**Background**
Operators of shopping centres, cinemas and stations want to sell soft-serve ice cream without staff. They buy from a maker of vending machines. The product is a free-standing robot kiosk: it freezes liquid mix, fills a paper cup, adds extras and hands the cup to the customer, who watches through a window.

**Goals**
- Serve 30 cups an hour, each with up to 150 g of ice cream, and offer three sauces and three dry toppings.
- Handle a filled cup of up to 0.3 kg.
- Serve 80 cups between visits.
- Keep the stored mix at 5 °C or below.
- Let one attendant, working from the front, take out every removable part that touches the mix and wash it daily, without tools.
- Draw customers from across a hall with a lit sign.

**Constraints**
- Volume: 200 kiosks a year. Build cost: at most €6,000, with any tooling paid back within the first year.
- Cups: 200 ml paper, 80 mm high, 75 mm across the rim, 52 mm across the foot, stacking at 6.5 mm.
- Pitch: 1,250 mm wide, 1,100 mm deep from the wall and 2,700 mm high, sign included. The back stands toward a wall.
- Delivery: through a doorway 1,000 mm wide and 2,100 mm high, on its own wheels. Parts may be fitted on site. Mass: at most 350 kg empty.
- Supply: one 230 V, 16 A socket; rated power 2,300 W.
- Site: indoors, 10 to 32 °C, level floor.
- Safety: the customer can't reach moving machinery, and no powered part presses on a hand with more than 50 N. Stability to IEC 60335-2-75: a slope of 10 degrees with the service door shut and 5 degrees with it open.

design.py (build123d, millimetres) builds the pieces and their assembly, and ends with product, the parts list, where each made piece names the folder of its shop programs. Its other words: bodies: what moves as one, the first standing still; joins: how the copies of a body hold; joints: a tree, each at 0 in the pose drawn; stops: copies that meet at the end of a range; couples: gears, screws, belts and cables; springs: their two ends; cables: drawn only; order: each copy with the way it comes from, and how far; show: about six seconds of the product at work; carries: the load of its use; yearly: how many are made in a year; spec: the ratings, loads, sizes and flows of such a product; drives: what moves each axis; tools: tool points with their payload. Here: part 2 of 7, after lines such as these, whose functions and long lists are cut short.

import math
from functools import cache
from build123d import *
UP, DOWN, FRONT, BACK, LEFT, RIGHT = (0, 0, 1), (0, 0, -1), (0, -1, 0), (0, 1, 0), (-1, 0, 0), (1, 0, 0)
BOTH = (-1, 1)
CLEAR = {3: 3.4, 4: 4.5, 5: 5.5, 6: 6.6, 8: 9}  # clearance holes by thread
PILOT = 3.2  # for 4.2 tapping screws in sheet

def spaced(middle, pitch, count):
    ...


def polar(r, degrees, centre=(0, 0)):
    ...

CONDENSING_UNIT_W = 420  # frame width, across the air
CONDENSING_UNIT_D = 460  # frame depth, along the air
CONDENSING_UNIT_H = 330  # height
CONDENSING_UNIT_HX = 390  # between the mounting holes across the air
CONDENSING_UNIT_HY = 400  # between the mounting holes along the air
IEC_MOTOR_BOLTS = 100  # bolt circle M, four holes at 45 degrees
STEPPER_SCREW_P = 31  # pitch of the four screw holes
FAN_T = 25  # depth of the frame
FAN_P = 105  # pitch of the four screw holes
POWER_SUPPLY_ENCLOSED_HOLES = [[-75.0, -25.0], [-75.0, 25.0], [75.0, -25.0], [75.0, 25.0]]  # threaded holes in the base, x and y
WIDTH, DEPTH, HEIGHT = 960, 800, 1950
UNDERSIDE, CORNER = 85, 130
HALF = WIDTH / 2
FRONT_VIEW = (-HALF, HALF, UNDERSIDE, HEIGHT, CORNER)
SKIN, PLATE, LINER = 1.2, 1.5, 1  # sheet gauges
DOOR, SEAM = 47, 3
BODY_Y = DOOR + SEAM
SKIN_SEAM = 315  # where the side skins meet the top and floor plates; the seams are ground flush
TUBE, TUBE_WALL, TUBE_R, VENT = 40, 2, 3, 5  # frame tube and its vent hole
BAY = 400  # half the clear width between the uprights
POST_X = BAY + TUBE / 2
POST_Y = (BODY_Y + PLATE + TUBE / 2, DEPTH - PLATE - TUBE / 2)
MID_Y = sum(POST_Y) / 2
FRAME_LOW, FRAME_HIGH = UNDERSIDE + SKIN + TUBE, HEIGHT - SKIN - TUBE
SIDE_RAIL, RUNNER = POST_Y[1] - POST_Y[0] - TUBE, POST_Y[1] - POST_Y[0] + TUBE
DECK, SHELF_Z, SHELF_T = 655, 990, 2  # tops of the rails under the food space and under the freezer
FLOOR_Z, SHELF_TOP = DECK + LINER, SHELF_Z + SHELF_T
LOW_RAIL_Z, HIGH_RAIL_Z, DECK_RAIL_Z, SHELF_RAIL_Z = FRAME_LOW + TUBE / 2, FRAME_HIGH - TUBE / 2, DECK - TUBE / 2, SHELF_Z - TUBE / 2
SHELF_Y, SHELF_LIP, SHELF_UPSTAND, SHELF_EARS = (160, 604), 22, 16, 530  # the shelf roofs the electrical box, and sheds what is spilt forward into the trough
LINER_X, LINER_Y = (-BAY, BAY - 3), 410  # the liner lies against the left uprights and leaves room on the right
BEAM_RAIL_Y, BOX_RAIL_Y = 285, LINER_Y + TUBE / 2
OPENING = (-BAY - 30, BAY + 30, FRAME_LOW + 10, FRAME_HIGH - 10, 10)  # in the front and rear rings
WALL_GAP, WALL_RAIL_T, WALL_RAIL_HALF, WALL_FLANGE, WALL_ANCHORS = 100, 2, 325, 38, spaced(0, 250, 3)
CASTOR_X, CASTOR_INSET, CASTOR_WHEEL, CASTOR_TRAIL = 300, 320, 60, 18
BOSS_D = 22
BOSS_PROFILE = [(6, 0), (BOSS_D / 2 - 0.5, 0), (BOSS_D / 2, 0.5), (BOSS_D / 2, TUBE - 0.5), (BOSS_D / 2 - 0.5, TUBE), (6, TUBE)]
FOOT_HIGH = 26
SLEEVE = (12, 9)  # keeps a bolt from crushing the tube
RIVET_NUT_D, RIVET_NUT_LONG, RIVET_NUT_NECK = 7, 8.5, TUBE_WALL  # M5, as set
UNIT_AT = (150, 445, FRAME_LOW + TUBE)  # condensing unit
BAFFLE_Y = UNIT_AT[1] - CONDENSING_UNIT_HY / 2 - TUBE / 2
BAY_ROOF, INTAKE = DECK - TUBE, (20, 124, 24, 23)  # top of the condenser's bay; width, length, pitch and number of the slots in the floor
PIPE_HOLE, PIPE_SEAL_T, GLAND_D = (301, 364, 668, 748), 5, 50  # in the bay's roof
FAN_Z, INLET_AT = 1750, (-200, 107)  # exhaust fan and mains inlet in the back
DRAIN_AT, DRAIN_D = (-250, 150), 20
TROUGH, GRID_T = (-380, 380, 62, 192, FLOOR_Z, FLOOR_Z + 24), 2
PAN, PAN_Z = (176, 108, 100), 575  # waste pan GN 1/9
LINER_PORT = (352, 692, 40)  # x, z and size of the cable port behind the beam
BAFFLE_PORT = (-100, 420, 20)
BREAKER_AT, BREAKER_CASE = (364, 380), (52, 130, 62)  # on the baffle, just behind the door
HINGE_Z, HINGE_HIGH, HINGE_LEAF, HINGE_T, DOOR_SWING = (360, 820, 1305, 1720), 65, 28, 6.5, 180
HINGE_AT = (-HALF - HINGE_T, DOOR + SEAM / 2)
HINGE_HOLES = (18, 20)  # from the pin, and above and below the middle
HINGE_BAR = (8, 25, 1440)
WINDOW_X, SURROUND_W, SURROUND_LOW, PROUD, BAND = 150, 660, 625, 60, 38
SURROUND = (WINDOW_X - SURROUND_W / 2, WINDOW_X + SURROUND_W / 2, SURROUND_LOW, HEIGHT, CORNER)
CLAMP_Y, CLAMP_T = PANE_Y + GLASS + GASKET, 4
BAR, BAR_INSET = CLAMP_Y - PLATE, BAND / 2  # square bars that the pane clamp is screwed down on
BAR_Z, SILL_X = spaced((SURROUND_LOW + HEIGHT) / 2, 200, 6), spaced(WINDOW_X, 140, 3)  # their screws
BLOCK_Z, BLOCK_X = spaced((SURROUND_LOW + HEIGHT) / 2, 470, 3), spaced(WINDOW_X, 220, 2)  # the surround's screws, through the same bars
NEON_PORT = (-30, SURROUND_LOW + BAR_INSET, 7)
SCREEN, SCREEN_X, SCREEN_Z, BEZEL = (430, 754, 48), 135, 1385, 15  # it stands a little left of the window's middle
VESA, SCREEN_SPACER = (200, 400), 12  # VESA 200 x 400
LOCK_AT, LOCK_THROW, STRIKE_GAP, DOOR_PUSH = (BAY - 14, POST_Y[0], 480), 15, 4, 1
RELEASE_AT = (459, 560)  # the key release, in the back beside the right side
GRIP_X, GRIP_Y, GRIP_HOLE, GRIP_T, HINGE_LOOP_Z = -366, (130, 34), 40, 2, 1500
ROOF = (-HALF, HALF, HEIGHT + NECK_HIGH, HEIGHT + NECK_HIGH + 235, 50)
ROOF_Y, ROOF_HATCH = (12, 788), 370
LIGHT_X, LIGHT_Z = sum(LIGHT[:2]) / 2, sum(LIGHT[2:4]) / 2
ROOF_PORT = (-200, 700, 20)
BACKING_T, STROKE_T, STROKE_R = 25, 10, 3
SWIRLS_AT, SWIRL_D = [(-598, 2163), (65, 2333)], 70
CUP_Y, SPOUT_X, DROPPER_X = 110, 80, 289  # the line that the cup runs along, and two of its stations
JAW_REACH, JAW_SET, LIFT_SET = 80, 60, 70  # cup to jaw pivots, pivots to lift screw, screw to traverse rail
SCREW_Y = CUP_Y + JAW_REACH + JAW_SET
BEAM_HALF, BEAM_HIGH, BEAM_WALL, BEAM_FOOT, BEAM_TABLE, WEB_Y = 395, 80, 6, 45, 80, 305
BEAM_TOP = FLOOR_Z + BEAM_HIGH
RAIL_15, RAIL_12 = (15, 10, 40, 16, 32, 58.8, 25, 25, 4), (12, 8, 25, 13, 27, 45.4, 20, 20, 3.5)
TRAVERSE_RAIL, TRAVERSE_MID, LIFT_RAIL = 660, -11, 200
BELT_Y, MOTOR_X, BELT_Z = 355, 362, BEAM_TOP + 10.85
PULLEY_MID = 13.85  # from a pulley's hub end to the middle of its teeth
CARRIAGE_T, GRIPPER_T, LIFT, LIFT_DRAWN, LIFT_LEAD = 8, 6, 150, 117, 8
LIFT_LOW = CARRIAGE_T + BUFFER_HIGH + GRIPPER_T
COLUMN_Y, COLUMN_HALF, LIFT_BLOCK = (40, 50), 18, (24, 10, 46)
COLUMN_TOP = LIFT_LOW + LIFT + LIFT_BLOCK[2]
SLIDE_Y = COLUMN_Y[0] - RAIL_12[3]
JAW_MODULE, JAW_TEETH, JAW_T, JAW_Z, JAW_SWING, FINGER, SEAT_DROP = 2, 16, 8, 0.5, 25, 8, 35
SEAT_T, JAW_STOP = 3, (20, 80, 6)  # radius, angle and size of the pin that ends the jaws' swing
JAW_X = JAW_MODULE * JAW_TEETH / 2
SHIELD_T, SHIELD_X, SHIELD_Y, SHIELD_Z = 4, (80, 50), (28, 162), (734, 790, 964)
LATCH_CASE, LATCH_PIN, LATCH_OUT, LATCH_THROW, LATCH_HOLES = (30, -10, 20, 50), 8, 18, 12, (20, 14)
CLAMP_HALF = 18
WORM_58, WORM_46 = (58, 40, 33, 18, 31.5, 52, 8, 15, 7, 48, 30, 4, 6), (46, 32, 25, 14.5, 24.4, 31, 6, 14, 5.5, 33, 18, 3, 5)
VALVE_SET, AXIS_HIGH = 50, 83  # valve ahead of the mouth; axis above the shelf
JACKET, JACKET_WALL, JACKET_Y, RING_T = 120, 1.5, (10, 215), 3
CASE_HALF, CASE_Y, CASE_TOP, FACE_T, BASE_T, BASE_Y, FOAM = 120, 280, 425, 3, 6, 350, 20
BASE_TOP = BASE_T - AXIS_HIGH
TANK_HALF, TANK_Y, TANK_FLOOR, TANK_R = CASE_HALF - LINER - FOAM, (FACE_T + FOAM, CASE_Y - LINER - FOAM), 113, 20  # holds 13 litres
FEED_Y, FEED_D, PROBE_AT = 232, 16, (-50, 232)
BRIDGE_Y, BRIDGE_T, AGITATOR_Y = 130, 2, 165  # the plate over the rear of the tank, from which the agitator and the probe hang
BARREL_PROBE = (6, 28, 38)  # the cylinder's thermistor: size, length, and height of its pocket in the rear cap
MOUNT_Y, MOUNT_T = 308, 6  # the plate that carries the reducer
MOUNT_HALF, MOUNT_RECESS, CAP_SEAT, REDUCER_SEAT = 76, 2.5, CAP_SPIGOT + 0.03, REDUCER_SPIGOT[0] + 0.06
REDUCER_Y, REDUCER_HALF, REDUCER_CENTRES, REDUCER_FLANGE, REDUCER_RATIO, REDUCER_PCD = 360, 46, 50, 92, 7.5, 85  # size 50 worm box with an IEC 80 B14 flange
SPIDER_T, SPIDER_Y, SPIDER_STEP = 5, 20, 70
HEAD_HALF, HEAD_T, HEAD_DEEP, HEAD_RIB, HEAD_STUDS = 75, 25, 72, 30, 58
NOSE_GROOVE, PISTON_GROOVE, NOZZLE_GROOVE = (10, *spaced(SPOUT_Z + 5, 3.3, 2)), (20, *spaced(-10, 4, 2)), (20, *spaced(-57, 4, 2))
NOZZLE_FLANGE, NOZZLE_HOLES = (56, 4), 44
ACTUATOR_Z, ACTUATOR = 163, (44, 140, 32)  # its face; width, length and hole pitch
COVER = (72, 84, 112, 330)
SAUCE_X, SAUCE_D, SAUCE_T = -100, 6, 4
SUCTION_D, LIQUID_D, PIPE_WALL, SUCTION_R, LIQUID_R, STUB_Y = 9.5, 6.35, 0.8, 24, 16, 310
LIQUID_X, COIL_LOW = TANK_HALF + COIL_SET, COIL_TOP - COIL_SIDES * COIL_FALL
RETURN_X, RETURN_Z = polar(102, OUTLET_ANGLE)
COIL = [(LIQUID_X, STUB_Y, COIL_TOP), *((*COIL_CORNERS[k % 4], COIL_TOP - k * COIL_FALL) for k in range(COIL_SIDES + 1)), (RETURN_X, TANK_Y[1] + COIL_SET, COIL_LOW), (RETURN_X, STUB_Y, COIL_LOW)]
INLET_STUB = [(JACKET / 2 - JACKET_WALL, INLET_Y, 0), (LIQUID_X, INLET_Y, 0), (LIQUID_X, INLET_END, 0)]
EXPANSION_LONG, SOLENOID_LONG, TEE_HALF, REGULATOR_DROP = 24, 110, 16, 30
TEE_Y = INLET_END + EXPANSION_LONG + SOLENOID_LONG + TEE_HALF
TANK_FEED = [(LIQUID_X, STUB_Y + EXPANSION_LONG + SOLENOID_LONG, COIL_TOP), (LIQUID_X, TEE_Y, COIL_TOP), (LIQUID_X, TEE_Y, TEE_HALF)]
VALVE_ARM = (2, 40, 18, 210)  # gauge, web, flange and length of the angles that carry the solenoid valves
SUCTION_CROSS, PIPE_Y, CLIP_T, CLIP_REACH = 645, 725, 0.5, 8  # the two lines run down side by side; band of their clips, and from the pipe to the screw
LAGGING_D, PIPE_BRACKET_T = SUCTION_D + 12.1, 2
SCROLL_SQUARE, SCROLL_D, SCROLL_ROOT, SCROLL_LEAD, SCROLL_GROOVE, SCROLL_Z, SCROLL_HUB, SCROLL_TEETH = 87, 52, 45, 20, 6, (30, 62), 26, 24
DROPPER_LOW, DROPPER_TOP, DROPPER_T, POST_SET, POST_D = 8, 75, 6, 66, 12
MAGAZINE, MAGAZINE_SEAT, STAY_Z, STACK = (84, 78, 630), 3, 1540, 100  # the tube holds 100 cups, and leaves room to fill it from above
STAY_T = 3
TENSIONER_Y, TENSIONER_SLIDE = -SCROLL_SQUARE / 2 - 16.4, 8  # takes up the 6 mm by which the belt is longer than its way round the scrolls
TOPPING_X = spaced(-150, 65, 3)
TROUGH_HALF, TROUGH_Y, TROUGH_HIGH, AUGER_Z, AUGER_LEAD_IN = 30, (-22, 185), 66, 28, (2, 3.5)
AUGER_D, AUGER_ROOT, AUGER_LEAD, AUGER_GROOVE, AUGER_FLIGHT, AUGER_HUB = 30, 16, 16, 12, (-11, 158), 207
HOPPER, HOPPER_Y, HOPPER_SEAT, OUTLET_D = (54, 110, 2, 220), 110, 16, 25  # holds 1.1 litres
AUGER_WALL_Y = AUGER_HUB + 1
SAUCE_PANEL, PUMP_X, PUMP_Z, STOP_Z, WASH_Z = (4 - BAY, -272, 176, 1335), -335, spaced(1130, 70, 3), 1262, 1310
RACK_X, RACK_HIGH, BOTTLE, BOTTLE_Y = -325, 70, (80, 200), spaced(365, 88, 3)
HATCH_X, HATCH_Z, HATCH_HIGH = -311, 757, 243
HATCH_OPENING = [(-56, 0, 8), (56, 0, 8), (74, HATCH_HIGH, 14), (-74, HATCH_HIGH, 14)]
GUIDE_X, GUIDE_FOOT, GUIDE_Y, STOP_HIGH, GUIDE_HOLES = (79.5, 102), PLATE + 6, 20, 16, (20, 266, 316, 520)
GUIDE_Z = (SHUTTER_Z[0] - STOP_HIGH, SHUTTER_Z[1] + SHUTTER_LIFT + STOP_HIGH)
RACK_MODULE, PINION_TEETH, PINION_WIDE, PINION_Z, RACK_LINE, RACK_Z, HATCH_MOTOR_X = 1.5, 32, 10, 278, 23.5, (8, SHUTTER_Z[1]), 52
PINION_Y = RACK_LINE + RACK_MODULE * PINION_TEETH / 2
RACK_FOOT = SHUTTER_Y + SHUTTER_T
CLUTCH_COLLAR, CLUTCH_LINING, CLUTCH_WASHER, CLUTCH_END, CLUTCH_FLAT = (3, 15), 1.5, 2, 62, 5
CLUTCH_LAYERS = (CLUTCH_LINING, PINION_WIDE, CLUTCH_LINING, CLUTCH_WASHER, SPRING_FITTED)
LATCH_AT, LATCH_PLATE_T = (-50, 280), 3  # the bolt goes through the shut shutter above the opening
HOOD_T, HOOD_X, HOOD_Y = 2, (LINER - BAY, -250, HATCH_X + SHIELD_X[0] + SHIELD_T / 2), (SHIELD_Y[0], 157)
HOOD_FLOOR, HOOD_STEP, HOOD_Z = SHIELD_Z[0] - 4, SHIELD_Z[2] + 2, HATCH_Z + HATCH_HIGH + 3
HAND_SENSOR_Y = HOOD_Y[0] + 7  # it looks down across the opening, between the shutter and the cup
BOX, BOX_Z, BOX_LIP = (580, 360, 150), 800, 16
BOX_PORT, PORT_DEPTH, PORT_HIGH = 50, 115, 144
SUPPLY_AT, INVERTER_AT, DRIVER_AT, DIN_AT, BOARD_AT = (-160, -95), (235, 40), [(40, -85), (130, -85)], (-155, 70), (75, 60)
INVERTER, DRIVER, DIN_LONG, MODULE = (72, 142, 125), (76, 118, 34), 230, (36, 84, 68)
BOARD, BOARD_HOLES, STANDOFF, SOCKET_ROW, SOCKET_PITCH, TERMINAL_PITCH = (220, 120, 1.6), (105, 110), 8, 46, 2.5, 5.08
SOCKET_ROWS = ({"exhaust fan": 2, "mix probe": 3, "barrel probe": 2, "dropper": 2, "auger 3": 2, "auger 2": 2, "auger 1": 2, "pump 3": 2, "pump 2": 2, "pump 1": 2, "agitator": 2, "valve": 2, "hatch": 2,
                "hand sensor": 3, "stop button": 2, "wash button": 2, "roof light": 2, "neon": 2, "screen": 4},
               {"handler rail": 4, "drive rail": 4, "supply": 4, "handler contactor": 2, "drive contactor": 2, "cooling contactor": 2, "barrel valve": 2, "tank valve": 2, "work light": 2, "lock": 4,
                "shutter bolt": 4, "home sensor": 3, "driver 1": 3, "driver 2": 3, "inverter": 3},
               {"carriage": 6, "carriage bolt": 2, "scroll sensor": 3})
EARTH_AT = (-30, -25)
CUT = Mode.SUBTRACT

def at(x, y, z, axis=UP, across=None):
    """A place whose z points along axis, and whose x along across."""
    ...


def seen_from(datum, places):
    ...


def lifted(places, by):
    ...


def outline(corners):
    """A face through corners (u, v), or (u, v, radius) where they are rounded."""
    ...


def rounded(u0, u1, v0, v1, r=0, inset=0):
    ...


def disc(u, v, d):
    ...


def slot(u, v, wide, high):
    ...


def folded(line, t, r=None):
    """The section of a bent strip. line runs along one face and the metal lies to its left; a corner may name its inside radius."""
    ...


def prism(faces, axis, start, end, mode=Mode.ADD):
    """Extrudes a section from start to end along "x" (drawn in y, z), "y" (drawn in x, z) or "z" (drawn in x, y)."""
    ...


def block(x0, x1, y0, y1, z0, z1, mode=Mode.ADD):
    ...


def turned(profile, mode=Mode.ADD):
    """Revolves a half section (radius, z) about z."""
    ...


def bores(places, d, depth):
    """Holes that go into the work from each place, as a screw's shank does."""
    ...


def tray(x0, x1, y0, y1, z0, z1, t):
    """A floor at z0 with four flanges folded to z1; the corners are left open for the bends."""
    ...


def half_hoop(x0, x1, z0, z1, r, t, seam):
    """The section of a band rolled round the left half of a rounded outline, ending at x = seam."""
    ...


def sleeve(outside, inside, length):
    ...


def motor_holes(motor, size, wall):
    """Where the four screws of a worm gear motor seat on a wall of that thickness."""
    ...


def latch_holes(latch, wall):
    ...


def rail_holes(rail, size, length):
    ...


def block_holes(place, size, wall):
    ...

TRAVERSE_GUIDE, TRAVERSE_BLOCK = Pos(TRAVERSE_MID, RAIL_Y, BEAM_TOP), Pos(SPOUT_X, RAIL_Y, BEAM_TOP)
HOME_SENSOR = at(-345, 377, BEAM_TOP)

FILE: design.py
CARRIAGE_LATCH = Pos(HATCH_X + CLAMP_HALF + 0.5 + LATCH_PIN / 2, BELT_Y, BEAM_TOP - BEAM_WALL)  # rises behind the belt clamp when the carriage is at the hatch
CARRIAGE = Pos(SPOUT_X, SCREW_Y, BEAM_TOP + RAIL_15[3])
CARRIAGE_SCREWS = block_holes(TRAVERSE_BLOCK, RAIL_15, 4.5)
CLAMP_BOLTS = [CARRIAGE * Pos(s * 11, BELT_Y - SCREW_Y - 2, 4.5) for s in BOTH]
LIFT_MOTOR_SCREWS = [CARRIAGE * Pos(x, y, CARRIAGE_T) for x in spaced(0, STEPPER_SCREW_P, 2) for y in spaced(0, STEPPER_SCREW_P, 2)]
COLUMN_SCREWS = [CARRIAGE * at(s * 10, sum(COLUMN_Y) / 2, 0, DOWN) for s in BOTH]
CAP_SCREWS = [CARRIAGE * Pos(s * 11, sum(COLUMN_Y) / 2, COLUMN_TOP + 4) for s in BOTH]
LIFT_GUIDE = CARRIAGE * at(0, COLUMN_Y[0], COLUMN_TOP - LIFT_RAIL / 2, FRONT, UP)
LIFT_RAIL_SCREWS = rail_holes(LIFT_GUIDE, RAIL_12, LIFT_RAIL)
LIFT_BUFFER = CARRIAGE * Pos(-27, 0, CARRIAGE_T)
LIFT_SENSOR = CARRIAGE * at(29, 20, CARRIAGE_T, UP, FRONT)
JUNCTION = CARRIAGE * Pos(0, 118, CARRIAGE_T)
SHIELD_SCREWS = [CARRIAGE * at(10, COLUMN_Y[1] + SHIELD_T, z, BACK) for z in (60, 185)]
JUNCTION_SCREWS = [JUNCTION * Pos(s * 26, -14, 6) for s in BOTH]
GRIPPER = CARRIAGE * Pos(0, 0, LIFT_LOW + LIFT_DRAWN)
LIFT_SLIDE = GRIPPER * at(0, COLUMN_Y[0], LIFT_BLOCK[2] / 2, FRONT, UP)
SLIDE_SCREWS = block_holes(LIFT_SLIDE, RAIL_12, 5)
BLOCK_SCREWS = [GRIPPER * at(s * 18, SLIDE_Y - LIFT_BLOCK[1] / 2, -GRIPPER_T, DOWN) for s in BOTH]
LIFT_NUT = GRIPPER * Pos(0, 0, -GRIPPER_T)
NUT_SCREWS = [GRIPPER * Pos(*polar(8, a), 0) for a in (0, 90, 180, 270)]
JAW_MOTOR = GRIPPER * Pos(JAW_X, -JAW_SET, -GRIPPER_T)
JAW_MOTOR_SCREWS = motor_holes(JAW_MOTOR, WORM_46, 2.8)
RIGHT_JAW, LEFT_JAW = (GRIPPER * Pos(s * JAW_X, -JAW_SET, JAW_Z) for s in (1, -1))
JAW_STOP_PIN = [JAW_MOTOR * Pos(*polar(*JAW_STOP[:2]), 0)]
JAW_SET_SCREW = [RIGHT_JAW * at(WORM_46[8] - WORM_46[6] / 2 + 10, 0, JAW_T / 2, RIGHT)]
SEAT_SCREWS = [GRIPPER * at(s * 14, -86, -GRIPPER_T - SEAT_T, DOWN) for s in BOTH]
CUP = GRIPPER * Pos(0, -JAW_SET - JAW_REACH, -SEAT_DROP)


# ---------------------------------------------------------------- places: freezer
FREEZER = Pos(SPOUT_X, CUP_Y + VALVE_SET, SHELF_TOP + AXIS_HIGH)
ALONG = FREEZER * at(0, 0, 0, BACK)  # z along the cylinder
VALVE = FREEZER * Pos(0, -VALVE_SET, 0)
NOZZLE_SCREWS = [VALVE * at(x, 0, -HEAD_HALF - NOZZLE_FLANGE[1], DOWN) for x in spaced(0, NOZZLE_HOLES, 2)]
NOSE_RING, PISTON_RING, NOZZLE_RING = (VALVE * Pos(0, 0, (low + high) / 2) for _, low, high in (NOSE_GROOVE, PISTON_GROOVE, NOZZLE_GROOVE))
FREEZER_SCREWS = [FREEZER * at(s * 95, 40, -AXIS_HIGH - SHELF_T, DOWN) for s in BOTH]
REDUCER_FOOT_SCREWS = [FREEZER * Pos(s * (MOUNT_HALF - 9), BASE_Y - 14, BASE_TOP + MOUNT_T) for s in BOTH]
MOUNT_NUTS = [at(p.position.X, p.position.Y, SHELF_Z, DOWN) for p in REDUCER_FOOT_SCREWS]
JACKET_RINGS = [ALONG * Pos(0, 0, y) for y in (JACKET_Y[0], JACKET_Y[1] - RING_T)]
TANK_HALVES = [FREEZER * Pos(0, sum(TANK_Y) / 2, 0) * Rot(0, 0, a) for a in (0, 180)]
BRIDGE = FREEZER * Pos(0, 0, CASE_TOP + LINER)
BRIDGE_STUDS = [BRIDGE * Pos(s * (CASE_HALF - 11), y, -LINER) for s, y in ((-1, BRIDGE_Y + 20), (1, CASE_Y - 40))]
BRIDGE_NUTS = lifted(BRIDGE_STUDS, LINER + BRIDGE_T)
PROBE_NUT = [BRIDGE * Pos(*PROBE_AT, BRIDGE_T)]
AGITATOR_MOTOR = BRIDGE * at(0, AGITATOR_Y, BRIDGE_T, DOWN, FRONT)
AGITATOR_MOTOR_SCREWS = motor_holes(AGITATOR_MOTOR, WORM_58, BRIDGE_T)
AGITATOR = BRIDGE * at(0, AGITATOR_Y, -3, UP, FRONT)
AGITATOR_SET_SCREW = [AGITATOR * at(WORM_58[8] - WORM_58[6] / 2 + 12, 0, -8, RIGHT)]  # undone by hand: its tip presses on the shaft's flat, and its knurled head turns clear below the motor's screws
BARREL_PORT = FREEZER * at(0, CASE_Y, BARREL_PROBE[2], BACK)
REDUCER = FREEZER * Pos(0, REDUCER_Y, 0)
REDUCER_SCREWS = [FREEZER * at(x, MOUNT_Y, z, FRONT) for x, z in (polar(REDUCER_PCD / 2, a) for a in (45, 135, 225, 315))]
BEATER_MOTOR = REDUCER * at(-REDUCER_FLANGE, 0, REDUCER_CENTRES, RIGHT, BACK)
MOTOR_BOLTS = [BEATER_MOTOR * Pos(*polar(IEC_MOTOR_BOLTS / 2, a), 10) for a in (45, 135, 225, 315)]
SPIDERS = [ALONG * Pos(0, 0, SPIDER_Y + k * SPIDER_STEP) * Rot(0, 0, 120 * k) for k in range(4)]
BLADES = [ALONG * Pos(0, 0, SPIDER_Y + (k + 0.5) * SPIDER_STEP) * Rot(0, 0, 120 * k + 240) for k in range(3)]
HEAD_STUD_PLACES = [FREEZER * at(s * HEAD_STUDS, 0, t * HEAD_STUDS, FRONT) for s in BOTH for t in BOTH]
KNOBS = lifted(HEAD_STUD_PLACES, HEAD_T)
BRACKET_STUDS = [FREEZER * at(s * 34, 0, ACTUATOR_Z + 35, FRONT) for s in BOTH]
COVER_STUDS = [FREEZER * at(s * (COVER[0] + 14), 0, sum(COVER[2:]) / 2, FRONT) for s in BOTH]
SAUCE_STUDS = [FREEZER * at(SAUCE_X, 0, z, FRONT) for z in (-20, 0)]
FACE_STUDS = BRACKET_STUDS + COVER_STUDS + SAUCE_STUDS
FACE_NUTS = lifted(BRACKET_STUDS, 3) + lifted(COVER_STUDS, PLATE) + lifted(SAUCE_STUDS, SAUCE_T)
ACTUATOR_SCREWS = [VALVE * at(x, y, ACTUATOR_Z - 3, DOWN) for x in spaced(0, ACTUATOR[2], 2) for y in spaced(0, ACTUATOR[2], 2)]
SAUCE_NOZZLES = [FREEZER * Pos(SAUCE_X, y, -88) for y in spaced(-VALVE_SET, 13, 3)]
PIPE_END = UNIT_AT[1] + CONDENSING_UNIT_D / 2
EXPANSION_VALVES = [FREEZER * at(*end, BACK) for end in (INLET_STUB[-1], COIL[0])]
SOLENOIDS = lifted(EXPANSION_VALVES, EXPANSION_LONG + SOLENOID_LONG / 2)
VALVE_ARMS = [p * Pos(CASE_HALF - LIQUID_X, 0, 22) for p in SOLENOIDS]
SOLENOID_SCREWS = [p * at(VALVE_ARM[0], 0, z - 22, RIGHT) for p in VALVE_ARMS for z in (-12, 12)]
LIQUID_TEE, SUCTION_TEE = FREEZER * Pos(LIQUID_X, TEE_Y, 0), FREEZER * Pos(RETURN_X, STUB_Y + TEE_HALF, RETURN_Z)
REGULATOR = FREEZER * Pos(RETURN_X, STUB_Y + TEE_HALF, COIL_LOW)
SUCTION_FROM, LIQUID_FROM = (tuple(tee.position + Vector(0, TEE_HALF, 0)) for tee in (SUCTION_TEE, LIQUID_TEE))
SUCTION_TO, LIQUID_TO = (UNIT_AT[0] + CONDENSING_UNIT_W / 2 - 13, PIPE_END, UNIT_AT[2] + 140), (UNIT_AT[0] + CONDENSING_UNIT_W / 2 - 50, PIPE_END, UNIT_AT[2] + 80)
CLIP_FACE = PIPE_Y - LAGGING_D / 2 - CLIP_T
LIQUID_Y = CLIP_FACE + CLIP_T + LIQUID_D / 2
SUCTION = [SUCTION_FROM, *((x, y, SUCTION_FROM[2]) for x, y in ((SUCTION_FROM[0], SUCTION_CROSS), (SUCTION_TO[0], SUCTION_CROSS), (SUCTION_TO[0], PIPE_Y))), (SUCTION_TO[0], PIPE_Y, SUCTION_TO[2]), SUCTION_TO]
LIQUID = [LIQUID_FROM, (LIQUID_FROM[0], LIQUID_Y, LIQUID_FROM[2]), (LIQUID_TO[0], LIQUID_Y, LIQUID_FROM[2]), (LIQUID_TO[0], LIQUID_Y, LIQUID_TO[2]), LIQUID_TO]
LIQUID_SLEEVES = [at(*LIQUID_TO, BACK) * Pos(0, 0, -8), FREEZER * at(*TANK_FEED[0], BACK) * Pos(0, 0, -8)]
SUCTION_CLIP, LIQUID_CLIP = (at(end[0], CLIP_FACE, SHELF_RAIL_Z, BACK) for end in (SUCTION_TO, LIQUID_TO))
CLIP_SCREWS = [clip * Pos(d / 2 + CLIP_REACH, 0, 2 * CLIP_T) for clip, d in ((SUCTION_CLIP, LAGGING_D), (LIQUID_CLIP, LIQUID_D))]
PIPE_BRACKET_SCREWS = [at(BAY - PIPE_BRACKET_T, CLIP_FACE + y, SHELF_RAIL_Z, LEFT) for y in (-40, -16)]


# ---------------------------------------------------------------- places: dispensers and hatch
DROPPER = Pos(DROPPER_X, CUP_Y, SHELF_TOP)
SCROLLS = [Pos(s * SCROLL_SQUARE / 2, t * SCROLL_SQUARE / 2) * Rot(0, 0, a) for s, t, a in ((1, 1, 45), (-1, 1, 135), (-1, -1, 225), (1, -1, 315))]
POSTS = [Pos(x, y, 0) for x, y in ((-POST_SET, 0), (POST_SET, 0), (0, POST_SET))]
POST_SCREWS = [DROPPER * p * place for place in (at(0, 0, 0, DOWN), Pos(0, 0, DROPPER_TOP + DROPPER_T)) for p in POSTS]
DROPPER_SCREWS = [DROPPER * at(s * 40, 76, -SHELF_T, DOWN) for s in BOTH]
DROPPER_MOTOR = DROPPER * SCROLLS[0] * at(0, 0, DROPPER_TOP + DROPPER_T, DOWN, LEFT)
DROPPER_MOTOR_SCREWS = motor_holes(DROPPER_MOTOR, WORM_58, DROPPER_T)
SCROLL_SET_SCREW = [DROPPER * SCROLLS[0] * at(WORM_58[8] - WORM_58[6] / 2 + 10, 0, SCROLL_Z[1] + 7.5, RIGHT)]
SCROLL_PULLEYS = [DROPPER * p * Pos(0, 0, DROPPER_LOW + 1.2) for p in SCROLLS]
SCROLL_PULLEY_SCREWS = [p * at(8, 0, 3.75, RIGHT) for p in SCROLL_PULLEYS]
TENSIONER = DROPPER * Pos(0, TENSIONER_Y, DROPPER_LOW)
DROPPER_BELT_Z = DROPPER_LOW + 1.2 + PULLEY_MID
TENSIONER_SCREW, TENSIONER_NUT = [TENSIONER * Pos(0, 0, DROPPER_BELT_Z - DROPPER_LOW + 7.15)], [TENSIONER * at(0, 0, -DROPPER_LOW, DOWN)]
TOPPINGS = [Pos(x, CUP_Y, SHELF_TOP) for x in TOPPING_X]
AUGERS = [p * at(0, 0, AUGER_Z, BACK, UP) for p in TOPPINGS]
THUMB_SCREWS = [p * at(s * 22, 118 - s * 42, -SHELF_T, DOWN) for p in TOPPINGS for s in BOTH]
HOPPER_SCREWS = [p * at(0, TROUGH_Y[1], TROUGH_HIGH - HOPPER_SEAT / 2, BACK) for p in TOPPINGS]  # the tip stands in a hole of the hopper
AUGER_MOTORS = [p * at(0, AUGER_WALL_Y + 2, AUGER_Z, FRONT, DOWN) for p in TOPPINGS]
AUGER_MOTOR_SCREWS = [p for motor in AUGER_MOTORS for p in motor_holes(motor, WORM_58, 2)]
AUGER_SET_SCREWS = [p * at(WORM_58[8] - WORM_58[6] / 2 + 10, 0, AUGER_HUB - 7, RIGHT) for p in AUGERS]
PUMPS = [at(PUMP_X, SAUCE_PANEL[2], z, FRONT) for z in PUMP_Z]
PUMP_SCREWS = [p * Pos(0, s * 27, 3) for p in PUMPS for s in BOTH]
PUMP_NUTS = [p * at(0, 0, -5, DOWN) for p in PUMP_SCREWS]
STOP_BUTTON, WASH_BUTTON = (at(PUMP_X, SAUCE_PANEL[2], z, FRONT) for z in (STOP_Z, WASH_Z))
DECK_SCREWS = [*(Pos(x, CUP_Y + AUGER_WALL_Y + 20, SHELF_TOP + 2) for x in spaced(TOPPING_X[1], TOPPING_X[1] - TOPPING_X[0], 2)),
               *(Pos(x, SAUCE_PANEL[2] + 20, SHELF_TOP + 2) for x in (SAUCE_PANEL[0] + 16, SAUCE_PANEL[1] - 12)), *(Pos(x, BOTTLE_Y[1], SHELF_TOP + PLATE) for x in spaced(RACK_X, 118, 2))]
DECK_NUTS = [at(p.position.X, p.position.Y, SHELF_Z, DOWN) for p in DECK_SCREWS]
BOTTLES = [Pos(RACK_X, y, SHELF_TOP) for y in BOTTLE_Y]
HATCH = Pos(HATCH_X, 0, HATCH_Z)
STOPS = [HATCH * Pos(0, 0, z) for z in (GUIDE_Z[0] + STOP_HIGH / 2, GUIDE_Z[1] - STOP_HIGH / 2)]
GUIDE_SEATS = [*(HATCH * at(s * (GUIDE_X[1] - 8), GUIDE_Y, z, BACK) for s in BOTH for z in GUIDE_HOLES), *(p * at(s * 50, GUIDE_Y, 0, BACK) for p in STOPS for s in BOTH)]
GUIDE_SCREWS, HATCH_BRACKET_SCREWS = GUIDE_SEATS[:1] + GUIDE_SEATS[3:5] + GUIDE_SEATS[7:], lifted(GUIDE_SEATS[5:7], 2) + lifted(GUIDE_SEATS[1:3], LATCH_PLATE_T)
SHUTTER_LATCH = HATCH * at(LATCH_AT[0], GUIDE_Y + LATCH_PLATE_T, LATCH_AT[1], FRONT)
SHUTTER_LATCH_SCREWS, CARRIAGE_LATCH_SCREWS = latch_holes(SHUTTER_LATCH, LATCH_PLATE_T), latch_holes(CARRIAGE_LATCH, BEAM_WALL)
RACK_STUDS = [HATCH * at(16, RACK_FOOT, z, BACK) for z in spaced(sum(RACK_Z) / 2, 120, 3)]
RACK_NUTS = lifted(RACK_STUDS, 5)
HATCH_MOTOR = HATCH * at(HATCH_MOTOR_X, PINION_Y, PINION_Z, LEFT, DOWN)
HATCH_MOTOR_SCREWS = motor_holes(HATCH_MOTOR, WORM_58, 2)
CLUTCH = HATCH_MOTOR * Rot(0, 0, 180)
CLUTCH_SET_SCREW = [CLUTCH * at(WORM_58[8] - WORM_58[6] / 2 + 10, 0, 9, RIGHT)]
CLUTCH_STACK = [CLUTCH * Pos(0, 0, CLUTCH_COLLAR[1] + sum(CLUTCH_LAYERS[:k])) for k in range(6)]
# traverse home, lift home, the scrolls' turn, hand in the hatch, and cup in the jaws: without one nothing is poured, and the screen says sold out
SENSORS = [HOME_SENSOR, LIFT_SENSOR, DROPPER * at(10, -46, DROPPER_LOW), at(HATCH_X - 16, HAND_SENSOR_Y, HOOD_Z, DOWN), GRIPPER * at(-19, SLIDE_Y - LIFT_BLOCK[1], 38, FRONT, DOWN)]
SENSOR_SCREWS = lifted(SENSORS, 6)


# ---------------------------------------------------------------- places: electrical box
EBOX = at(0, BOX_RAIL_Y + TUBE / 2, BOX_Z, BACK, LEFT)
ON_BACK = EBOX * Pos(0, 0, SKIN)
BOX_SCREWS = [at(s * 255, BOX_RAIL_Y + TUBE / 2 + SKIN, z, BACK) for z in (DECK_RAIL_Z, SHELF_RAIL_Z) for s in BOTH]
BOX_LID_SCREWS = [EBOX * Pos(s * (BOX[0] / 2 - 9), t * 140, BOX[2] + SKIN) for s in BOTH for t in BOTH]
# The top has no opening: one port is high in each side, one in the bottom, one toward the handler
BOX_PORTS = [EBOX * at(BOX[0] / 2, PORT_HIGH, PORT_DEPTH, RIGHT), EBOX * at(-BOX[0] / 2, PORT_HIGH, PORT_DEPTH, LEFT), EBOX * at(-20, -BOX[1] / 2, PORT_DEPTH, FRONT), EBOX * at(-BOX[0] / 2, -10, 85, LEFT)]
GLAND = Pos(BOX_PORTS[2].position.X, BOX_PORTS[2].position.Y, BAY_ROOF)
# What goes down from the box into the condenser's bay: size, and place in the gland
BAY_WIRES = {name: (d, polar(13, 360 * k / 7)) for k, (name, d) in enumerate({"live": 4, "neutral": 4, "unit live": 4, "unit neutral": 4, "unit earth": 4, "lock": 4, "earth": 4}.items())}
SUPPLY = ON_BACK * Pos(*SUPPLY_AT)
SUPPLY_SCREWS = [SUPPLY * at(x, y, -SKIN, DOWN) for x, y in POWER_SUPPLY_ENCLOSED_HOLES]
INVERTER_PLACE, DIN_RAIL = ON_BACK * Pos(*INVERTER_AT), ON_BACK * Pos(*DIN_AT)
DRIVERS = [ON_BACK * Pos(*p) for p in DRIVER_AT]
GEAR_SCREWS = [*(INVERTER_PLACE * Pos(0, s * (INVERTER[1] / 2 + 6), 2) for s in BOTH), *(p * Pos(0, s * (DRIVER[1] / 2 - 5), 2) for p in DRIVERS for s in BOTH), *(DIN_RAIL * Pos(s * (DIN_LONG / 2 - 9), 0, 1) for s in BOTH)]
*CONTACTORS, TERMINALS, EARTH_BLOCK = (DIN_RAIL * Pos(x, 0, 7.5) for x in (*spaced(-46, MODULE[0] + 1, 3), 37, 83))
STANDOFFS = [EBOX * Pos(x, y, 0) for x in spaced(BOARD_AT[0], BOARD_HOLES[0], 3) for y in spaced(BOARD_AT[1], BOARD_HOLES[1], 2)]
CONTROL_BOARD = EBOX * Pos(*BOARD_AT, STANDOFF)
EARTH_STUD = EBOX * Pos(*EARTH_AT, 0)
# on the box's stud, the frame, the door's hinge bar and the freezer's base; their seats are masked from the paint
EARTH_TAGS = [EARTH_STUD * Pos(0, 0, SKIN), at(-340, BOX_RAIL_Y + TUBE / 2, DECK_RAIL_Z, BACK, UP), at(SKIN - HALF + HINGE_BAR[0], HINGE_AT[1] - HINGE_HOLES[0], 1560, RIGHT, UP),
              FREEZER * at(-100, 292, BASE_TOP, UP, BACK)]
EARTH_NUT, FRAME_EARTH, DOOR_EARTH, FREEZER_EARTH = (lifted([tag], 0.8) for tag in EARTH_TAGS)


def socket_row(row, y, x=0):
    widths = [SOCKET_PITCH * (poles + 2) for poles in row.values()]
    return {name: (x + sum(widths[:k]) + widths[k] / 2 - sum(widths) / 2, y) for k, name in enumerate(row)}


SOCKETS = {**socket_row(SOCKET_ROWS[0], SOCKET_ROW), **socket_row(SOCKET_ROWS[1], -SOCKET_ROW), **socket_row(SOCKET_ROWS[2], 8, -82)}
BOARD_SCREWS = lifted(STANDOFFS, STANDOFF + BOARD[2])


# ---------------------------------------------------------------- places: cabinet, door and roof
FRONT_UPRIGHTS = [Pos(POST_X, POST_Y[0], 0), Pos(-POST_X, POST_Y[0], 0) * Rot(0, 0, 180)]
REAR_UPRIGHTS = [Pos(s * POST_X, POST_Y[1], 0) for s in BOTH]
CROSS_RAILS = [Pos(0, y, z) for z in (LOW_RAIL_Z, DECK_RAIL_Z, HIGH_RAIL_Z) for y in POST_Y]
BEAM_RAIL = Pos(0, BEAM_RAIL_Y, DECK_RAIL_Z)
BOX_RAILS = [Pos(0, BOX_RAIL_Y, z) for z in (DECK_RAIL_Z, SHELF_RAIL_Z)]
UNIT_RAILS = [Pos(0, y, LOW_RAIL_Z) for y in spaced(UNIT_AT[1], CONDENSING_UNIT_HY, 2)]
DECK_RAILS = [Pos(s * POST_X, MID_Y, DECK_RAIL_Z) for s in BOTH]
SHELF_RAILS = [Pos(s * POST_X, MID_Y, SHELF_RAIL_Z) for s in BOTH]
BASE_RUNNERS = [Pos(s * CASTOR_X, MID_Y, FRAME_LOW - TUBE / 2) for s in BOTH]
TOP_RUNNERS = [Pos(s * CASTOR_X, MID_Y, FRAME_HIGH + TUBE / 2) for s in BOTH]
CASTORS = [Pos(s * CASTOR_X, MID_Y + t * CASTOR_INSET, UNDERSIDE) for t in BOTH for s in BOTH]
CASTOR_AXLES = [p * at(0, -CASTOR_TRAIL, CASTOR_WHEEL / 2 - UNDERSIDE, RIGHT) for p in CASTORS]
FOOT = Pos(0, POST_Y[0], FOOT_HIGH)
BOSSES = lifted([*CASTORS, Pos(0, POST_Y[0], UNDERSIDE)], SKIN)
UNIT = Pos(*UNIT_AT)
UNIT_BOLTS = [UNIT * Pos(s * CONDENSING_UNIT_HX / 2, t * CONDENSING_UNIT_HY / 2, 2) for s in BOTH for t in BOTH]
UNIT_NUTS = [p * at(0, 0, -2 - TUBE, DOWN) for p in UNIT_BOLTS]
BEAM_BOLTS = [Pos(x, BEAM_RAIL_Y, FLOOR_Z + BEAM_WALL) for x in spaced(0, 240, 4)]
BEAM_NUTS = [at(p.position.X, BEAM_RAIL_Y, DECK - TUBE - LINER, DOWN) for p in BEAM_BOLTS]
BREAKER = at(BREAKER_AT[0], BAFFLE_Y - LINER, BREAKER_AT[1], FRONT)
BREAKER_SCREWS = [BREAKER * Pos(0, s * (BREAKER_CASE[1] / 2 + 6), 2) for s in BOTH]
BREAKER_WIRES = [(x, y) for y in (-8, 8) for x in (-8, 8)]  # live and neutral, in and out, through its back
WALL_BOLTS = [at(s * CASTOR_X, DEPTH + WALL_RAIL_T, FRAME_HIGH + TUBE / 2, BACK) for s in BOTH]
WALL_NUTS = [p * at(0, 0, -WALL_RAIL_T - PLATE, DOWN) for p in WALL_BOLTS]
RELEASE, RELEASE_BUSH = at(RELEASE_AT[0], DEPTH, RELEASE_AT[1], BACK), at(RELEASE_AT[0], BAFFLE_Y - LINER, RELEASE_AT[1], FRONT)
LINER_SCREWS = [at(LINER - BAY, 260, SHELF_RAIL_Z, RIGHT), *(at(s * 330, LINER_Y - LINER, SHELF_RAIL_Z, FRONT) for s in BOTH)]
SHELF_SCREWS = [Pos(s * POST_X, y, SHELF_TOP) for s in BOTH for y in (200, 500)]
PANEL_SCREWS = [at(s * POST_X, DEPTH - PLATE + SKIN, z, BACK) for s in BOTH for z in spaced((FRAME_LOW + FRAME_HIGH) / 2, 540, 4)]

FAN = at(0, DEPTH - PLATE, FAN_Z, FRONT)
FAN_SCREWS = [at(x, DEPTH - PLATE + SKIN, z, BACK) for x in spaced(0, FAN_P, 2) for z in spaced(FAN_Z, FAN_P, 2)]
FAN_GUARD = FAN * Pos(0, 0, FAN_T)
GUARD_SCREWS = [FAN_GUARD * Pos(x, y, 1.6) for x in spaced(0, FAN_P, 2) for y in spaced(0, FAN_P, 2)]
INLET = at(INLET_AT[0], DEPTH, INLET_AT[1], BACK)
INLET_SCREWS = [INLET * Pos(s * 22, 0, 2) for s in BOTH]
SPEAKERS = [at(x, BAFFLE_Y - LINER, 300, FRONT) for x in (-320, -160)]
SPEAKER_SCREWS = [p * Pos(s * 56, 0, 2) for p in SPEAKERS for s in BOTH]
PAN_SCREWS = [at(x, BAFFLE_Y - LINER - PLATE, PAN_Z + 20, FRONT) for x in spaced(DRAIN_AT[0], 180, 2)]
LINER_GROMMET = at(LINER_PORT[0], LINER_Y - LINER, LINER_PORT[1], FRONT)
HINGES = [Pos(*HINGE_AT, z) for z in HINGE_Z]
BODY_HINGE_SCREWS, DOOR_HINGE_SCREWS = ([p * at(0, s * HINGE_HOLES[0], t * HINGE_HOLES[1], LEFT) for p in HINGES for t in BOTH] for s in (1, -1))
HINGE_BARS = [Pos(SKIN - HALF + HINGE_BAR[0] / 2, HINGE_AT[1] + s * HINGE_HOLES[0], (HINGE_Z[0] + HINGE_Z[-1]) / 2) for s in (1, -1)]
PANE_BARS = [Pos(x, PLATE + BAR / 2, 0) for x in (SURROUND[0] + BAR_INSET, SURROUND[1] - BAR_INSET)]
SILL_BARS = [Pos(0, PLATE + BAR / 2, z) for z in (SURROUND[2] + BAR_INSET, SURROUND[3] - BAR_INSET)]
CLAMP_SCREWS = [*(p * at(0, BAR / 2 + CLAMP_T, z, BACK) for p in PANE_BARS for z in BAR_Z), *(p * at(x, BAR / 2 + CLAMP_T, 0, BACK) for p in SILL_BARS for x in SILL_X)]
SURROUND_SCREWS = [*(p * at(0, BAR / 2, z, BACK) for p in PANE_BARS for z in BLOCK_Z), *(p * at(x, BAR / 2, 0, BACK, UP) for p in SILL_BARS for x in BLOCK_X)]
SURROUND_BLOCKS = lifted(SURROUND_SCREWS, -CLAMP_Y)
SETTING_BLOCKS = [SILL_BARS[0] * Pos(x, 0, BAR / 2) for x in spaced(WINDOW_X, 140, 2)]
CABLE_GRIPS = [Pos(GRIP_X, y, z + GRIP_T) for y, z in zip(GRIP_Y, (STAY_Z, HINGE_LOOP_Z + 20))]
SCREEN_SCREWS = [at(x, CLAMP_Y + CLAMP_T, z, BACK) for x in spaced(SCREEN_X, VESA[0], 2) for z in spaced(SCREEN_Z, VESA[1], 2)]
LOCK = Pos(*LOCK_AT)
LOCK_SCREWS = [LOCK * at(-14, 0, z, LEFT) for z in (68, 88)]
HOOD_SCREWS = [at(HOOD_X[0] + HOOD_T, POST_Y[0], z, RIGHT) for z in (HOOD_FLOOR + 40, HOOD_Z - 60)]
STAY_SCREWS = [at(BAY - STAY_T, POST_Y[0], z, LEFT) for z in (STAY_Z + 22, STAY_Z + 44)]
PUMP_PANEL_SCREWS = [at(2 - BAY, POST_Y[0], z, RIGHT) for z in (PUMP_Z[0] + 20, PUMP_Z[2])]
BRACKET_SCREWS = [at(GRIP_T - BAY, POST_Y[0], p.position.Z, RIGHT) for p in STAY_SCREWS]
RIVET_NUTS = [place for screws, clamped in ((LINER_SCREWS, LINER), (SHELF_SCREWS, SHELF_T), (PANEL_SCREWS + BOX_SCREWS, SKIN), (LOCK_SCREWS, 28), (HOOD_SCREWS, HOOD_T + LINER), (STAY_SCREWS, STAY_T),
                                            (PUMP_PANEL_SCREWS, 2), (BRACKET_SCREWS, GRIP_T), (EARTH_TAGS[1:2], 0)) for place in lifted(screws, -clamped)]
ROOF_BOLTS = [at(s * CASTOR_X, y, FRAME_HIGH, DOWN) for s in BOTH for y in spaced(MID_Y, 550, 2)]
ROOF_NUTS = [Pos(p.position.X, p.position.Y, HEIGHT + PLATE) for p in ROOF_BOLTS]
CRUSH_SLEEVES = [*lifted(UNIT_BOLTS, -2 - TUBE), *(Pos(p.position.X, BEAM_RAIL_Y, DECK - TUBE) for p in BEAM_BOLTS), *(Pos(p.position) for p in ROOF_BOLTS)]
ROOF_LID_SCREWS = [Pos(s * (ROOF_HATCH + 15), y, ROOF[3] + SKIN) for s in BOTH for y in spaced(sum(ROOF_Y) / 2, 340, 3)]
ROOF_GROMMET = Pos(*ROOF_PORT[:2], HEIGHT + PLATE)
TUNNEL_HALVES = [Location(), Pos(LIGHT_X, 0, LIGHT_Z) * Rot(0, 180, 0) * Pos(-LIGHT_X, 0, -LIGHT_Z)]
SIGN = at(0, ROOF_Y[0], 0, FRONT)
SIGN_SCREWS = [at(x, ROOF_Y[0] + PLATE, z, BACK) for x, z in ((-420, 2055), (-385, 2165), (-230, 2125), (-40, 2160))]
SWIRLS = [SIGN * Pos(x, z, BACKING_T) for x, z in SWIRLS_AT]


# ---------------------------------------------------------------- frame
def frame_tube(axis, start, end, vent):
    """A length of frame tube; the vent lets the air out while its ends are welded shut."""
    prism(rounded(-TUBE / 2, TUBE / 2, -TUBE / 2, TUBE / 2, TUBE_R), axis, start, end)
    prism(rounded(-TUBE / 2, TUBE / 2, -TUBE / 2, TUBE / 2, TUBE_R, TUBE_WALL), axis, start, end, CUT)
    bores([vent], VENT + 1, TUBE / 2)


@cache
def make_front_upright():
    with BuildPart() as tube:
        frame_tube("z", FRAME_LOW, FRAME_HIGH, at(0, TUBE / 2, 300, BACK))
        bores([at(-TUBE / 2, 0, p.position.Z, LEFT) for p in LOCK_SCREWS + HOOD_SCREWS + PUMP_PANEL_SCREWS + STAY_SCREWS], RIVET_NUT_D, TUBE / 2)
    return tube.part


@cache
def make_rear_upright():
    with BuildPart() as tube:
        frame_tube("z", FRAME_LOW, FRAME_HIGH, at(0, -TUBE / 2, 300, FRONT))
        bores(seen_from(REAR_UPRIGHTS[0], PANEL_SCREWS[:4]), RIVET_NUT_D, TUBE / 2)
    return tube.part


@cache
def make_cross_rail():
    with BuildPart() as tube:
        frame_tube("x", -BAY, BAY, at(200, 0, -TUBE / 2, DOWN))
    return tube.part


def make_beam_rail():
    with BuildPart() as tube:
        frame_tube("x", -BAY, BAY, at(200, 0, -TUBE / 2, DOWN))
        bores(seen_from(BEAM_RAIL, BEAM_BOLTS), SLEEVE[0] + 0.2, 2 * TUBE)
    return tube.part


@cache
def make_box_rail():
    with BuildPart() as tube:
        frame_tube("x", -BAY, BAY, at(200, 0, -TUBE / 2, DOWN))
        bores(seen_from(BOX_RAILS[1], LINER_SCREWS[1:] + BOX_SCREWS[2:]) + seen_from(BOX_RAILS[0], EARTH_TAGS[1:2]), RIVET_NUT_D, TUBE / 2)
    return tube.part


@cache
def make_unit_rail():
    with BuildPart() as tube:
        frame_tube("x", -BAY, BAY, at(200, 0, -TUBE / 2, DOWN))
        bores(seen_from(UNIT_RAILS[0], UNIT_BOLTS[::2]), SLEEVE[0] + 0.2, 2 * TUBE)
    return tube.part


@cache
def make_deck_rail():
    with BuildPart() as tube:
        frame_tube("y", -SIDE_RAIL / 2, SIDE_RAIL / 2, at(0, 200, -TUBE / 2, DOWN))
    return tube.part


@cache
def make_shelf_rail():
    with BuildPart() as tube:
        frame_tube("y", -SIDE_RAIL / 2, SIDE_RAIL / 2, at(0, 200, -TUBE / 2, DOWN))
        bores(seen_from(SHELF_RAILS[0], SHELF_SCREWS[:2]), RIVET_NUT_D, TUBE / 2)
        bores(seen_from(SHELF_RAILS[0], LINER_SCREWS[:1]), RIVET_NUT_D, 2 * TUBE)
        bores(lifted(seen_from(SHELF_RAILS[1], PIPE_BRACKET_SCREWS), -PIPE_BRACKET_T), PILOT, TUBE / 2)
    return tube.part


@cache
def make_base_runner():
    with BuildPart() as tube:
        frame_tube("y", -RUNNER / 2, RUNNER / 2, at(0, 100, TUBE / 2))
        bores([at(0, s * CASTOR_INSET, TUBE / 2) for s in BOTH], BOSS_D + 0.2, TUBE)
    return tube.part


@cache
def make_top_runner():
    with BuildPart() as tube:
        frame_tube("y", -RUNNER / 2, RUNNER / 2, at(0, 100, -TUBE / 2, DOWN))
        bores(seen_from(TOP_RUNNERS[0], ROOF_BOLTS[:2]), SLEEVE[0] + 0.2, TUBE)
    return tube.part


@cache
def make_crush_sleeve():
    return sleeve(*SLEEVE, TUBE)


@cache
def make_castor_boss():
    with BuildPart() as boss:
        turned(BOSS_PROFILE)
    return boss.part


# ---------------------------------------------------------------- skins
def make_left_skin():
    with BuildPart() as skin:
        prism(half_hoop(*FRONT_VIEW, SKIN, -SKIN_SEAM), "y", BODY_Y, DEPTH)
        bores(BODY_HINGE_SCREWS, CLEAR[5], 20)
    return skin.part


def make_right_skin():
    with BuildPart() as skin:
        prism(half_hoop(*FRONT_VIEW, SKIN, -SKIN_SEAM).mirror(Plane.YZ), "y", BODY_Y, DEPTH)
    return skin.part


def make_floor_plate():
    with BuildPart() as plate:
        block(-SKIN_SEAM, SKIN_SEAM, BODY_Y, DEPTH, UNDERSIDE, UNDERSIDE + SKIN)
        bores(BOSSES, 13, SKIN)
        prism([slot(x, 158, *INTAKE[:2]) for x in spaced(0, *INTAKE[2:])], "z", UNDERSIDE, UNDERSIDE + SKIN, CUT)  # air intake
    return plate.part


def make_top_plate():
    with BuildPart() as plate:
        block(-SKIN_SEAM, SKIN_SEAM, BODY_Y, DEPTH, HEIGHT - SKIN, HEIGHT)
        bores(ROOF_NUTS, CLEAR[8], 10)
        bores([ROOF_GROMMET], ROOF_PORT[2] + 10, 10)
    return plate.part


def make_front_ring():
    with BuildPart() as ring:
        prism(rounded(*FRONT_VIEW, SKIN), "y", BODY_Y, BODY_Y + PLATE)
        prism(rounded(*OPENING), "y", BODY_Y, BODY_Y + PLATE, CUT)
    return ring.part


def make_rear_ring():
    with BuildPart() as ring:
        prism(rounded(*FRONT_VIEW, SKIN), "y", DEPTH - PLATE, DEPTH)
        prism([rounded(*OPENING), rounded(INLET_AT[0] - 16, INLET_AT[0] + 16, INLET_AT[1] - 12, INLET_AT[1] + 12, 2)], "y", DEPTH - PLATE, DEPTH, CUT)
        bores(INLET_SCREWS, PILOT, 10)
        bores(WALL_BOLTS, CLEAR[8], 10)
        bores([RELEASE], 22.3, PLATE)
    return ring.part


def make_rear_panel():
    y = DEPTH - PLATE
    with BuildPart() as panel:
        prism(rounded(*OPENING, 1), "y", y, y + SKIN)
        prism([slot(x, z, 150, 10) for x in spaced(0, 170, 4) for z in spaced(380, 20, 18)], "y", y, DEPTH, CUT)  # condenser outlet
        prism([slot(0, FAN_Z + z, 2 * round(math.sqrt(56 ** 2 - z ** 2)), 8) for z in spaced(0, 12, 9)], "y", y, DEPTH, CUT)  # fan grille
        bores(PANEL_SCREWS, CLEAR[5], 5)
        bores(FAN_SCREWS, 6, 5)
    return panel.part


def make_wall_rail():
    z, wall = HEIGHT - 2 * WALL_RAIL_T, DEPTH + WALL_GAP
    with BuildPart() as rail:
        prism(folded([(wall, z + WALL_FLANGE), (wall, z), (DEPTH + WALL_RAIL_T, z), (DEPTH + WALL_RAIL_T, z - WALL_FLANGE + 6)][::-1], WALL_RAIL_T), "x", -WALL_RAIL_HALF, WALL_RAIL_HALF)
        bores(WALL_BOLTS + [at(x, wall - WALL_RAIL_T, z + WALL_FLANGE - 15, FRONT) for x in WALL_ANCHORS], CLEAR[8], WALL_RAIL_T)
    return rail.part


# ---------------------------------------------------------------- food space and machine bay
def make_liner_floor():
    with BuildPart() as plate:
        block(*LINER_X, BODY_Y + 2, LINER_Y, DECK, FLOOR_Z)
        bores(BEAM_BOLTS, CLEAR[6], 10)
        bores([Pos(*DRAIN_AT, FLOOR_Z)], DRAIN_D + 4, LINER)
    return plate.part


def make_liner_wall():
    with BuildPart() as wall:
        prism(folded([(LINER_X[1], BODY_Y + 6), (LINER_X[1], LINER_Y), (LINER_X[0], LINER_Y), (LINER_X[0], BODY_Y + 6)], LINER, 2), "z", FLOOR_Z, SHELF_Z - 1)
        prism(rounded(SHELF_Y[0] - 4, SHELF_Y[0] + 8, SHELF_Z - SHELF_LIP - 2, SHELF_Z + 9, 2), "x", -BAY, BAY, CUT)  # for the shelf's lip
        bores(LINER_SCREWS + HOOD_SCREWS, CLEAR[5], 5)
        bores([LINER_GROMMET], LINER_PORT[2], 5)
    return wall.part


def make_shelf():
    with BuildPart() as shelf:
        prism(folded([(SHELF_Y[1], SHELF_TOP + SHELF_UPSTAND), (SHELF_Y[1], SHELF_TOP), (SHELF_Y[0], SHELF_TOP), (SHELF_Y[0], SHELF_Z - SHELF_LIP)], SHELF_T), "x", 4 - BAY, BAY - 4)
        for s in BOTH:
            block(s * (BAY - 4), s * (BAY + TUBE), SHELF_Y[0] + 14, SHELF_EARS, SHELF_Z, SHELF_TOP)
        bores(SHELF_SCREWS + DROPPER_SCREWS + THUMB_SCREWS, CLEAR[5], 5)
        bores(FREEZER_SCREWS, CLEAR[6], 5)
        bores(MOUNT_NUTS, 8.7, 5)
        bores(DECK_SCREWS, 6.4, 8)
        bores([DROPPER * POSTS[2]], 12, 5)
    return shelf.part


def make_baffle():
    """Wall and roof of the condenser's bay, from skin to skin: the fan draws only room air, and blows only out of the back."""
    front, half = BAFFLE_Y - LINER, HALF - SKIN
    with BuildPart() as baffle:
        prism(folded([(DEPTH - PLATE, BAY_ROOF), (front, BAY_ROOF), (front, UNDERSIDE + SKIN)], LINER), "x", -half, half)
        prism(rounded(*FRONT_VIEW, SKIN), "y", front, DEPTH, Mode.INTERSECT)
        prism([rounded(*spaced(s * CASTOR_X, TUBE + 1, 2), UNDERSIDE - 10, FRAME_LOW + 0.5, 1) for s in BOTH], "y", front, BAFFLE_Y, CUT)  # round the runners
        for wide, high in ((CONDENSING_UNIT_W + 4, 24), (CONDENSING_UNIT_W - 74, CONDENSING_UNIT_H + 4)):  # round the unit's feet and its fins
            prism(rounded(*spaced(UNIT_AT[0], wide, 2), UNIT_AT[2] - 2, UNIT_AT[2] + high, 2), "y", front, BAFFLE_Y, CUT)
        prism(disc(*BAFFLE_PORT), "y", front, BAFFLE_Y, CUT)
        bores(SPEAKER_SCREWS + PAN_SCREWS + BREAKER_SCREWS, PILOT, 8)
        bores([BREAKER], 36, LINER)
        bores([RELEASE_BUSH], 9, LINER)
        prism([*(rounded(*spaced(s * POST_X, TUBE + 1, 2), POST_Y[1] - TUBE / 2 - 0.5, DEPTH + 10, 1) for s in BOTH), rounded(*PIPE_HOLE, 8)], "z", BAY_ROOF - LINER, BAY_ROOF, CUT)
        bores(BEAM_NUTS, CLEAR[6], 5)
        bores([GLAND], GLAND_D, LINER)
    return baffle.part


def make_pipe_seal():
    pipes = ((SUCTION_TO[0], PIPE_Y, LAGGING_D), (LIQUID_TO[0], LIQUID_Y, LIQUID_D))
    with BuildPart() as seal:  # slit from its edge to each pipe, which it grips
        prism(rounded(*PIPE_HOLE, 2, -8), "z", BAY_ROOF, BAY_ROOF + PIPE_SEAL_T)
        prism([face for x, y, d in pipes for face in (disc(x, y, round(0.96 * d, 1)), rounded(x - 0.3, x + 0.3, y, DEPTH))], "z", BAY_ROOF, BAY_ROOF + PIPE_SEAL_T, CUT)
    return seal.part


def make_pipe_bracket():
    with BuildPart() as bracket:
        prism(folded([(BAY, CLIP_FACE - 50), (BAY, CLIP_FACE), (LIQUID_TO[0] - 8, CLIP_FACE)], PIPE_BRACKET_T), "z", SHELF_RAIL_Z - 15, SHELF_RAIL_Z + 15)
        bores(PIPE_BRACKET_SCREWS, 4.5, PIPE_BRACKET_T)
        bores(CLIP_SCREWS, PILOT, 5)
    return bracket.part


def make_pan_fork():
    x, y = DRAIN_AT
    with BuildPart() as fork:
        prism(folded([(y - 60, PAN_Z - PLATE), (BAFFLE_Y - LINER, PAN_Z - PLATE), (BAFFLE_Y - LINER, PAN_Z + 32)], PLATE), "x", x - 110, x + 110)
        prism(rounded(x - PAN[0] / 2 + 9, x + PAN[0] / 2 - 9, y - 100, y + PAN[1] / 2 - 9, 10), "z", PAN_Z - PLATE, PAN_Z, CUT)
        bores(PAN_SCREWS, 4.5, 5)
    return fork.part


def make_trough():
    with BuildPart() as trough:  # its corners are drawn open, as folded, and are welded shut with the drain
        tray(*TROUGH, LINER)
        bores([Pos(*DRAIN_AT, FLOOR_Z + LINER)], DRAIN_D + 0.2, LINER)
    return trough.part


def make_drain_stub():
    return sleeve(DRAIN_D, DRAIN_D - 3, 32)


def make_drip_grid():
    x0, x1, y0, y1, _, z = TROUGH
    with BuildPart() as grid:
        prism(folded([(y0 - 2.5, z - 12), (y0 - 2.5, z), (y1 + 2.5, z), (y1 + 2.5, z - 12)], GRID_T), "x", x0, x1)
        prism([slot(x, (y0 + y1) / 2, 10, 100) for x in spaced(0, 20, 36)], "z", z, z + GRID_T, CUT)
    return grid.part


# ---------------------------------------------------------------- door
def make_door_face():
    with BuildPart() as face:
        prism(rounded(*FRONT_VIEW), "y", 0, PLATE)
        prism([rounded(*SURROUND, BAND), Pos(HATCH_X, HATCH_Z) * outline(HATCH_OPENING), disc(*NEON_PORT)], "y", 0, PLATE, CUT)
        bores(SURROUND_SCREWS, CLEAR[5], CLAMP_Y)
    return face.part


def make_left_rim():
    with BuildPart() as rim:
        prism(half_hoop(*FRONT_VIEW, SKIN, 0), "y", PLATE, DOOR)
        bores(DOOR_HINGE_SCREWS, CLEAR[5], 20)
    return rim.part


def make_right_rim():
    with BuildPart() as rim:
        prism(half_hoop(*FRONT_VIEW, SKIN, 0).mirror(Plane.YZ), "y", PLATE, DOOR)
    return rim.part


@cache
def make_hinge_bar():
    with BuildPart() as bar:
        Box(*HINGE_BAR)
        bores(seen_from(HINGE_BARS[0], BODY_HINGE_SCREWS) + seen_from(HINGE_BARS[1], EARTH_TAGS[2:3]), 5, 20)
    return bar.part


@cache
def make_pane_bar():
    with BuildPart() as bar:
        block(-BAR / 2, BAR / 2, -BAR / 2, BAR / 2, BAR_Z[0] - 15, BAR_Z[-1] + 15)
        bores([at(0, BAR / 2, z, BACK) for z in BAR_Z], 5, BAR)
        bores([at(0, BAR / 2, z, BACK) for z in BLOCK_Z], CLEAR[4], BAR)
    return bar.part


@cache
def make_sill_bar():
    with BuildPart() as bar:
        block(SILL_X[0] - 15, SILL_X[-1] + 15, -BAR / 2, BAR / 2, -BAR / 2, BAR / 2)
        bores([at(x, BAR / 2, 0, BACK) for x in SILL_X], 5, BAR)
        bores([at(x, BAR / 2, 0, BACK) for x in BLOCK_X], CLEAR[4], BAR)
    return bar.part
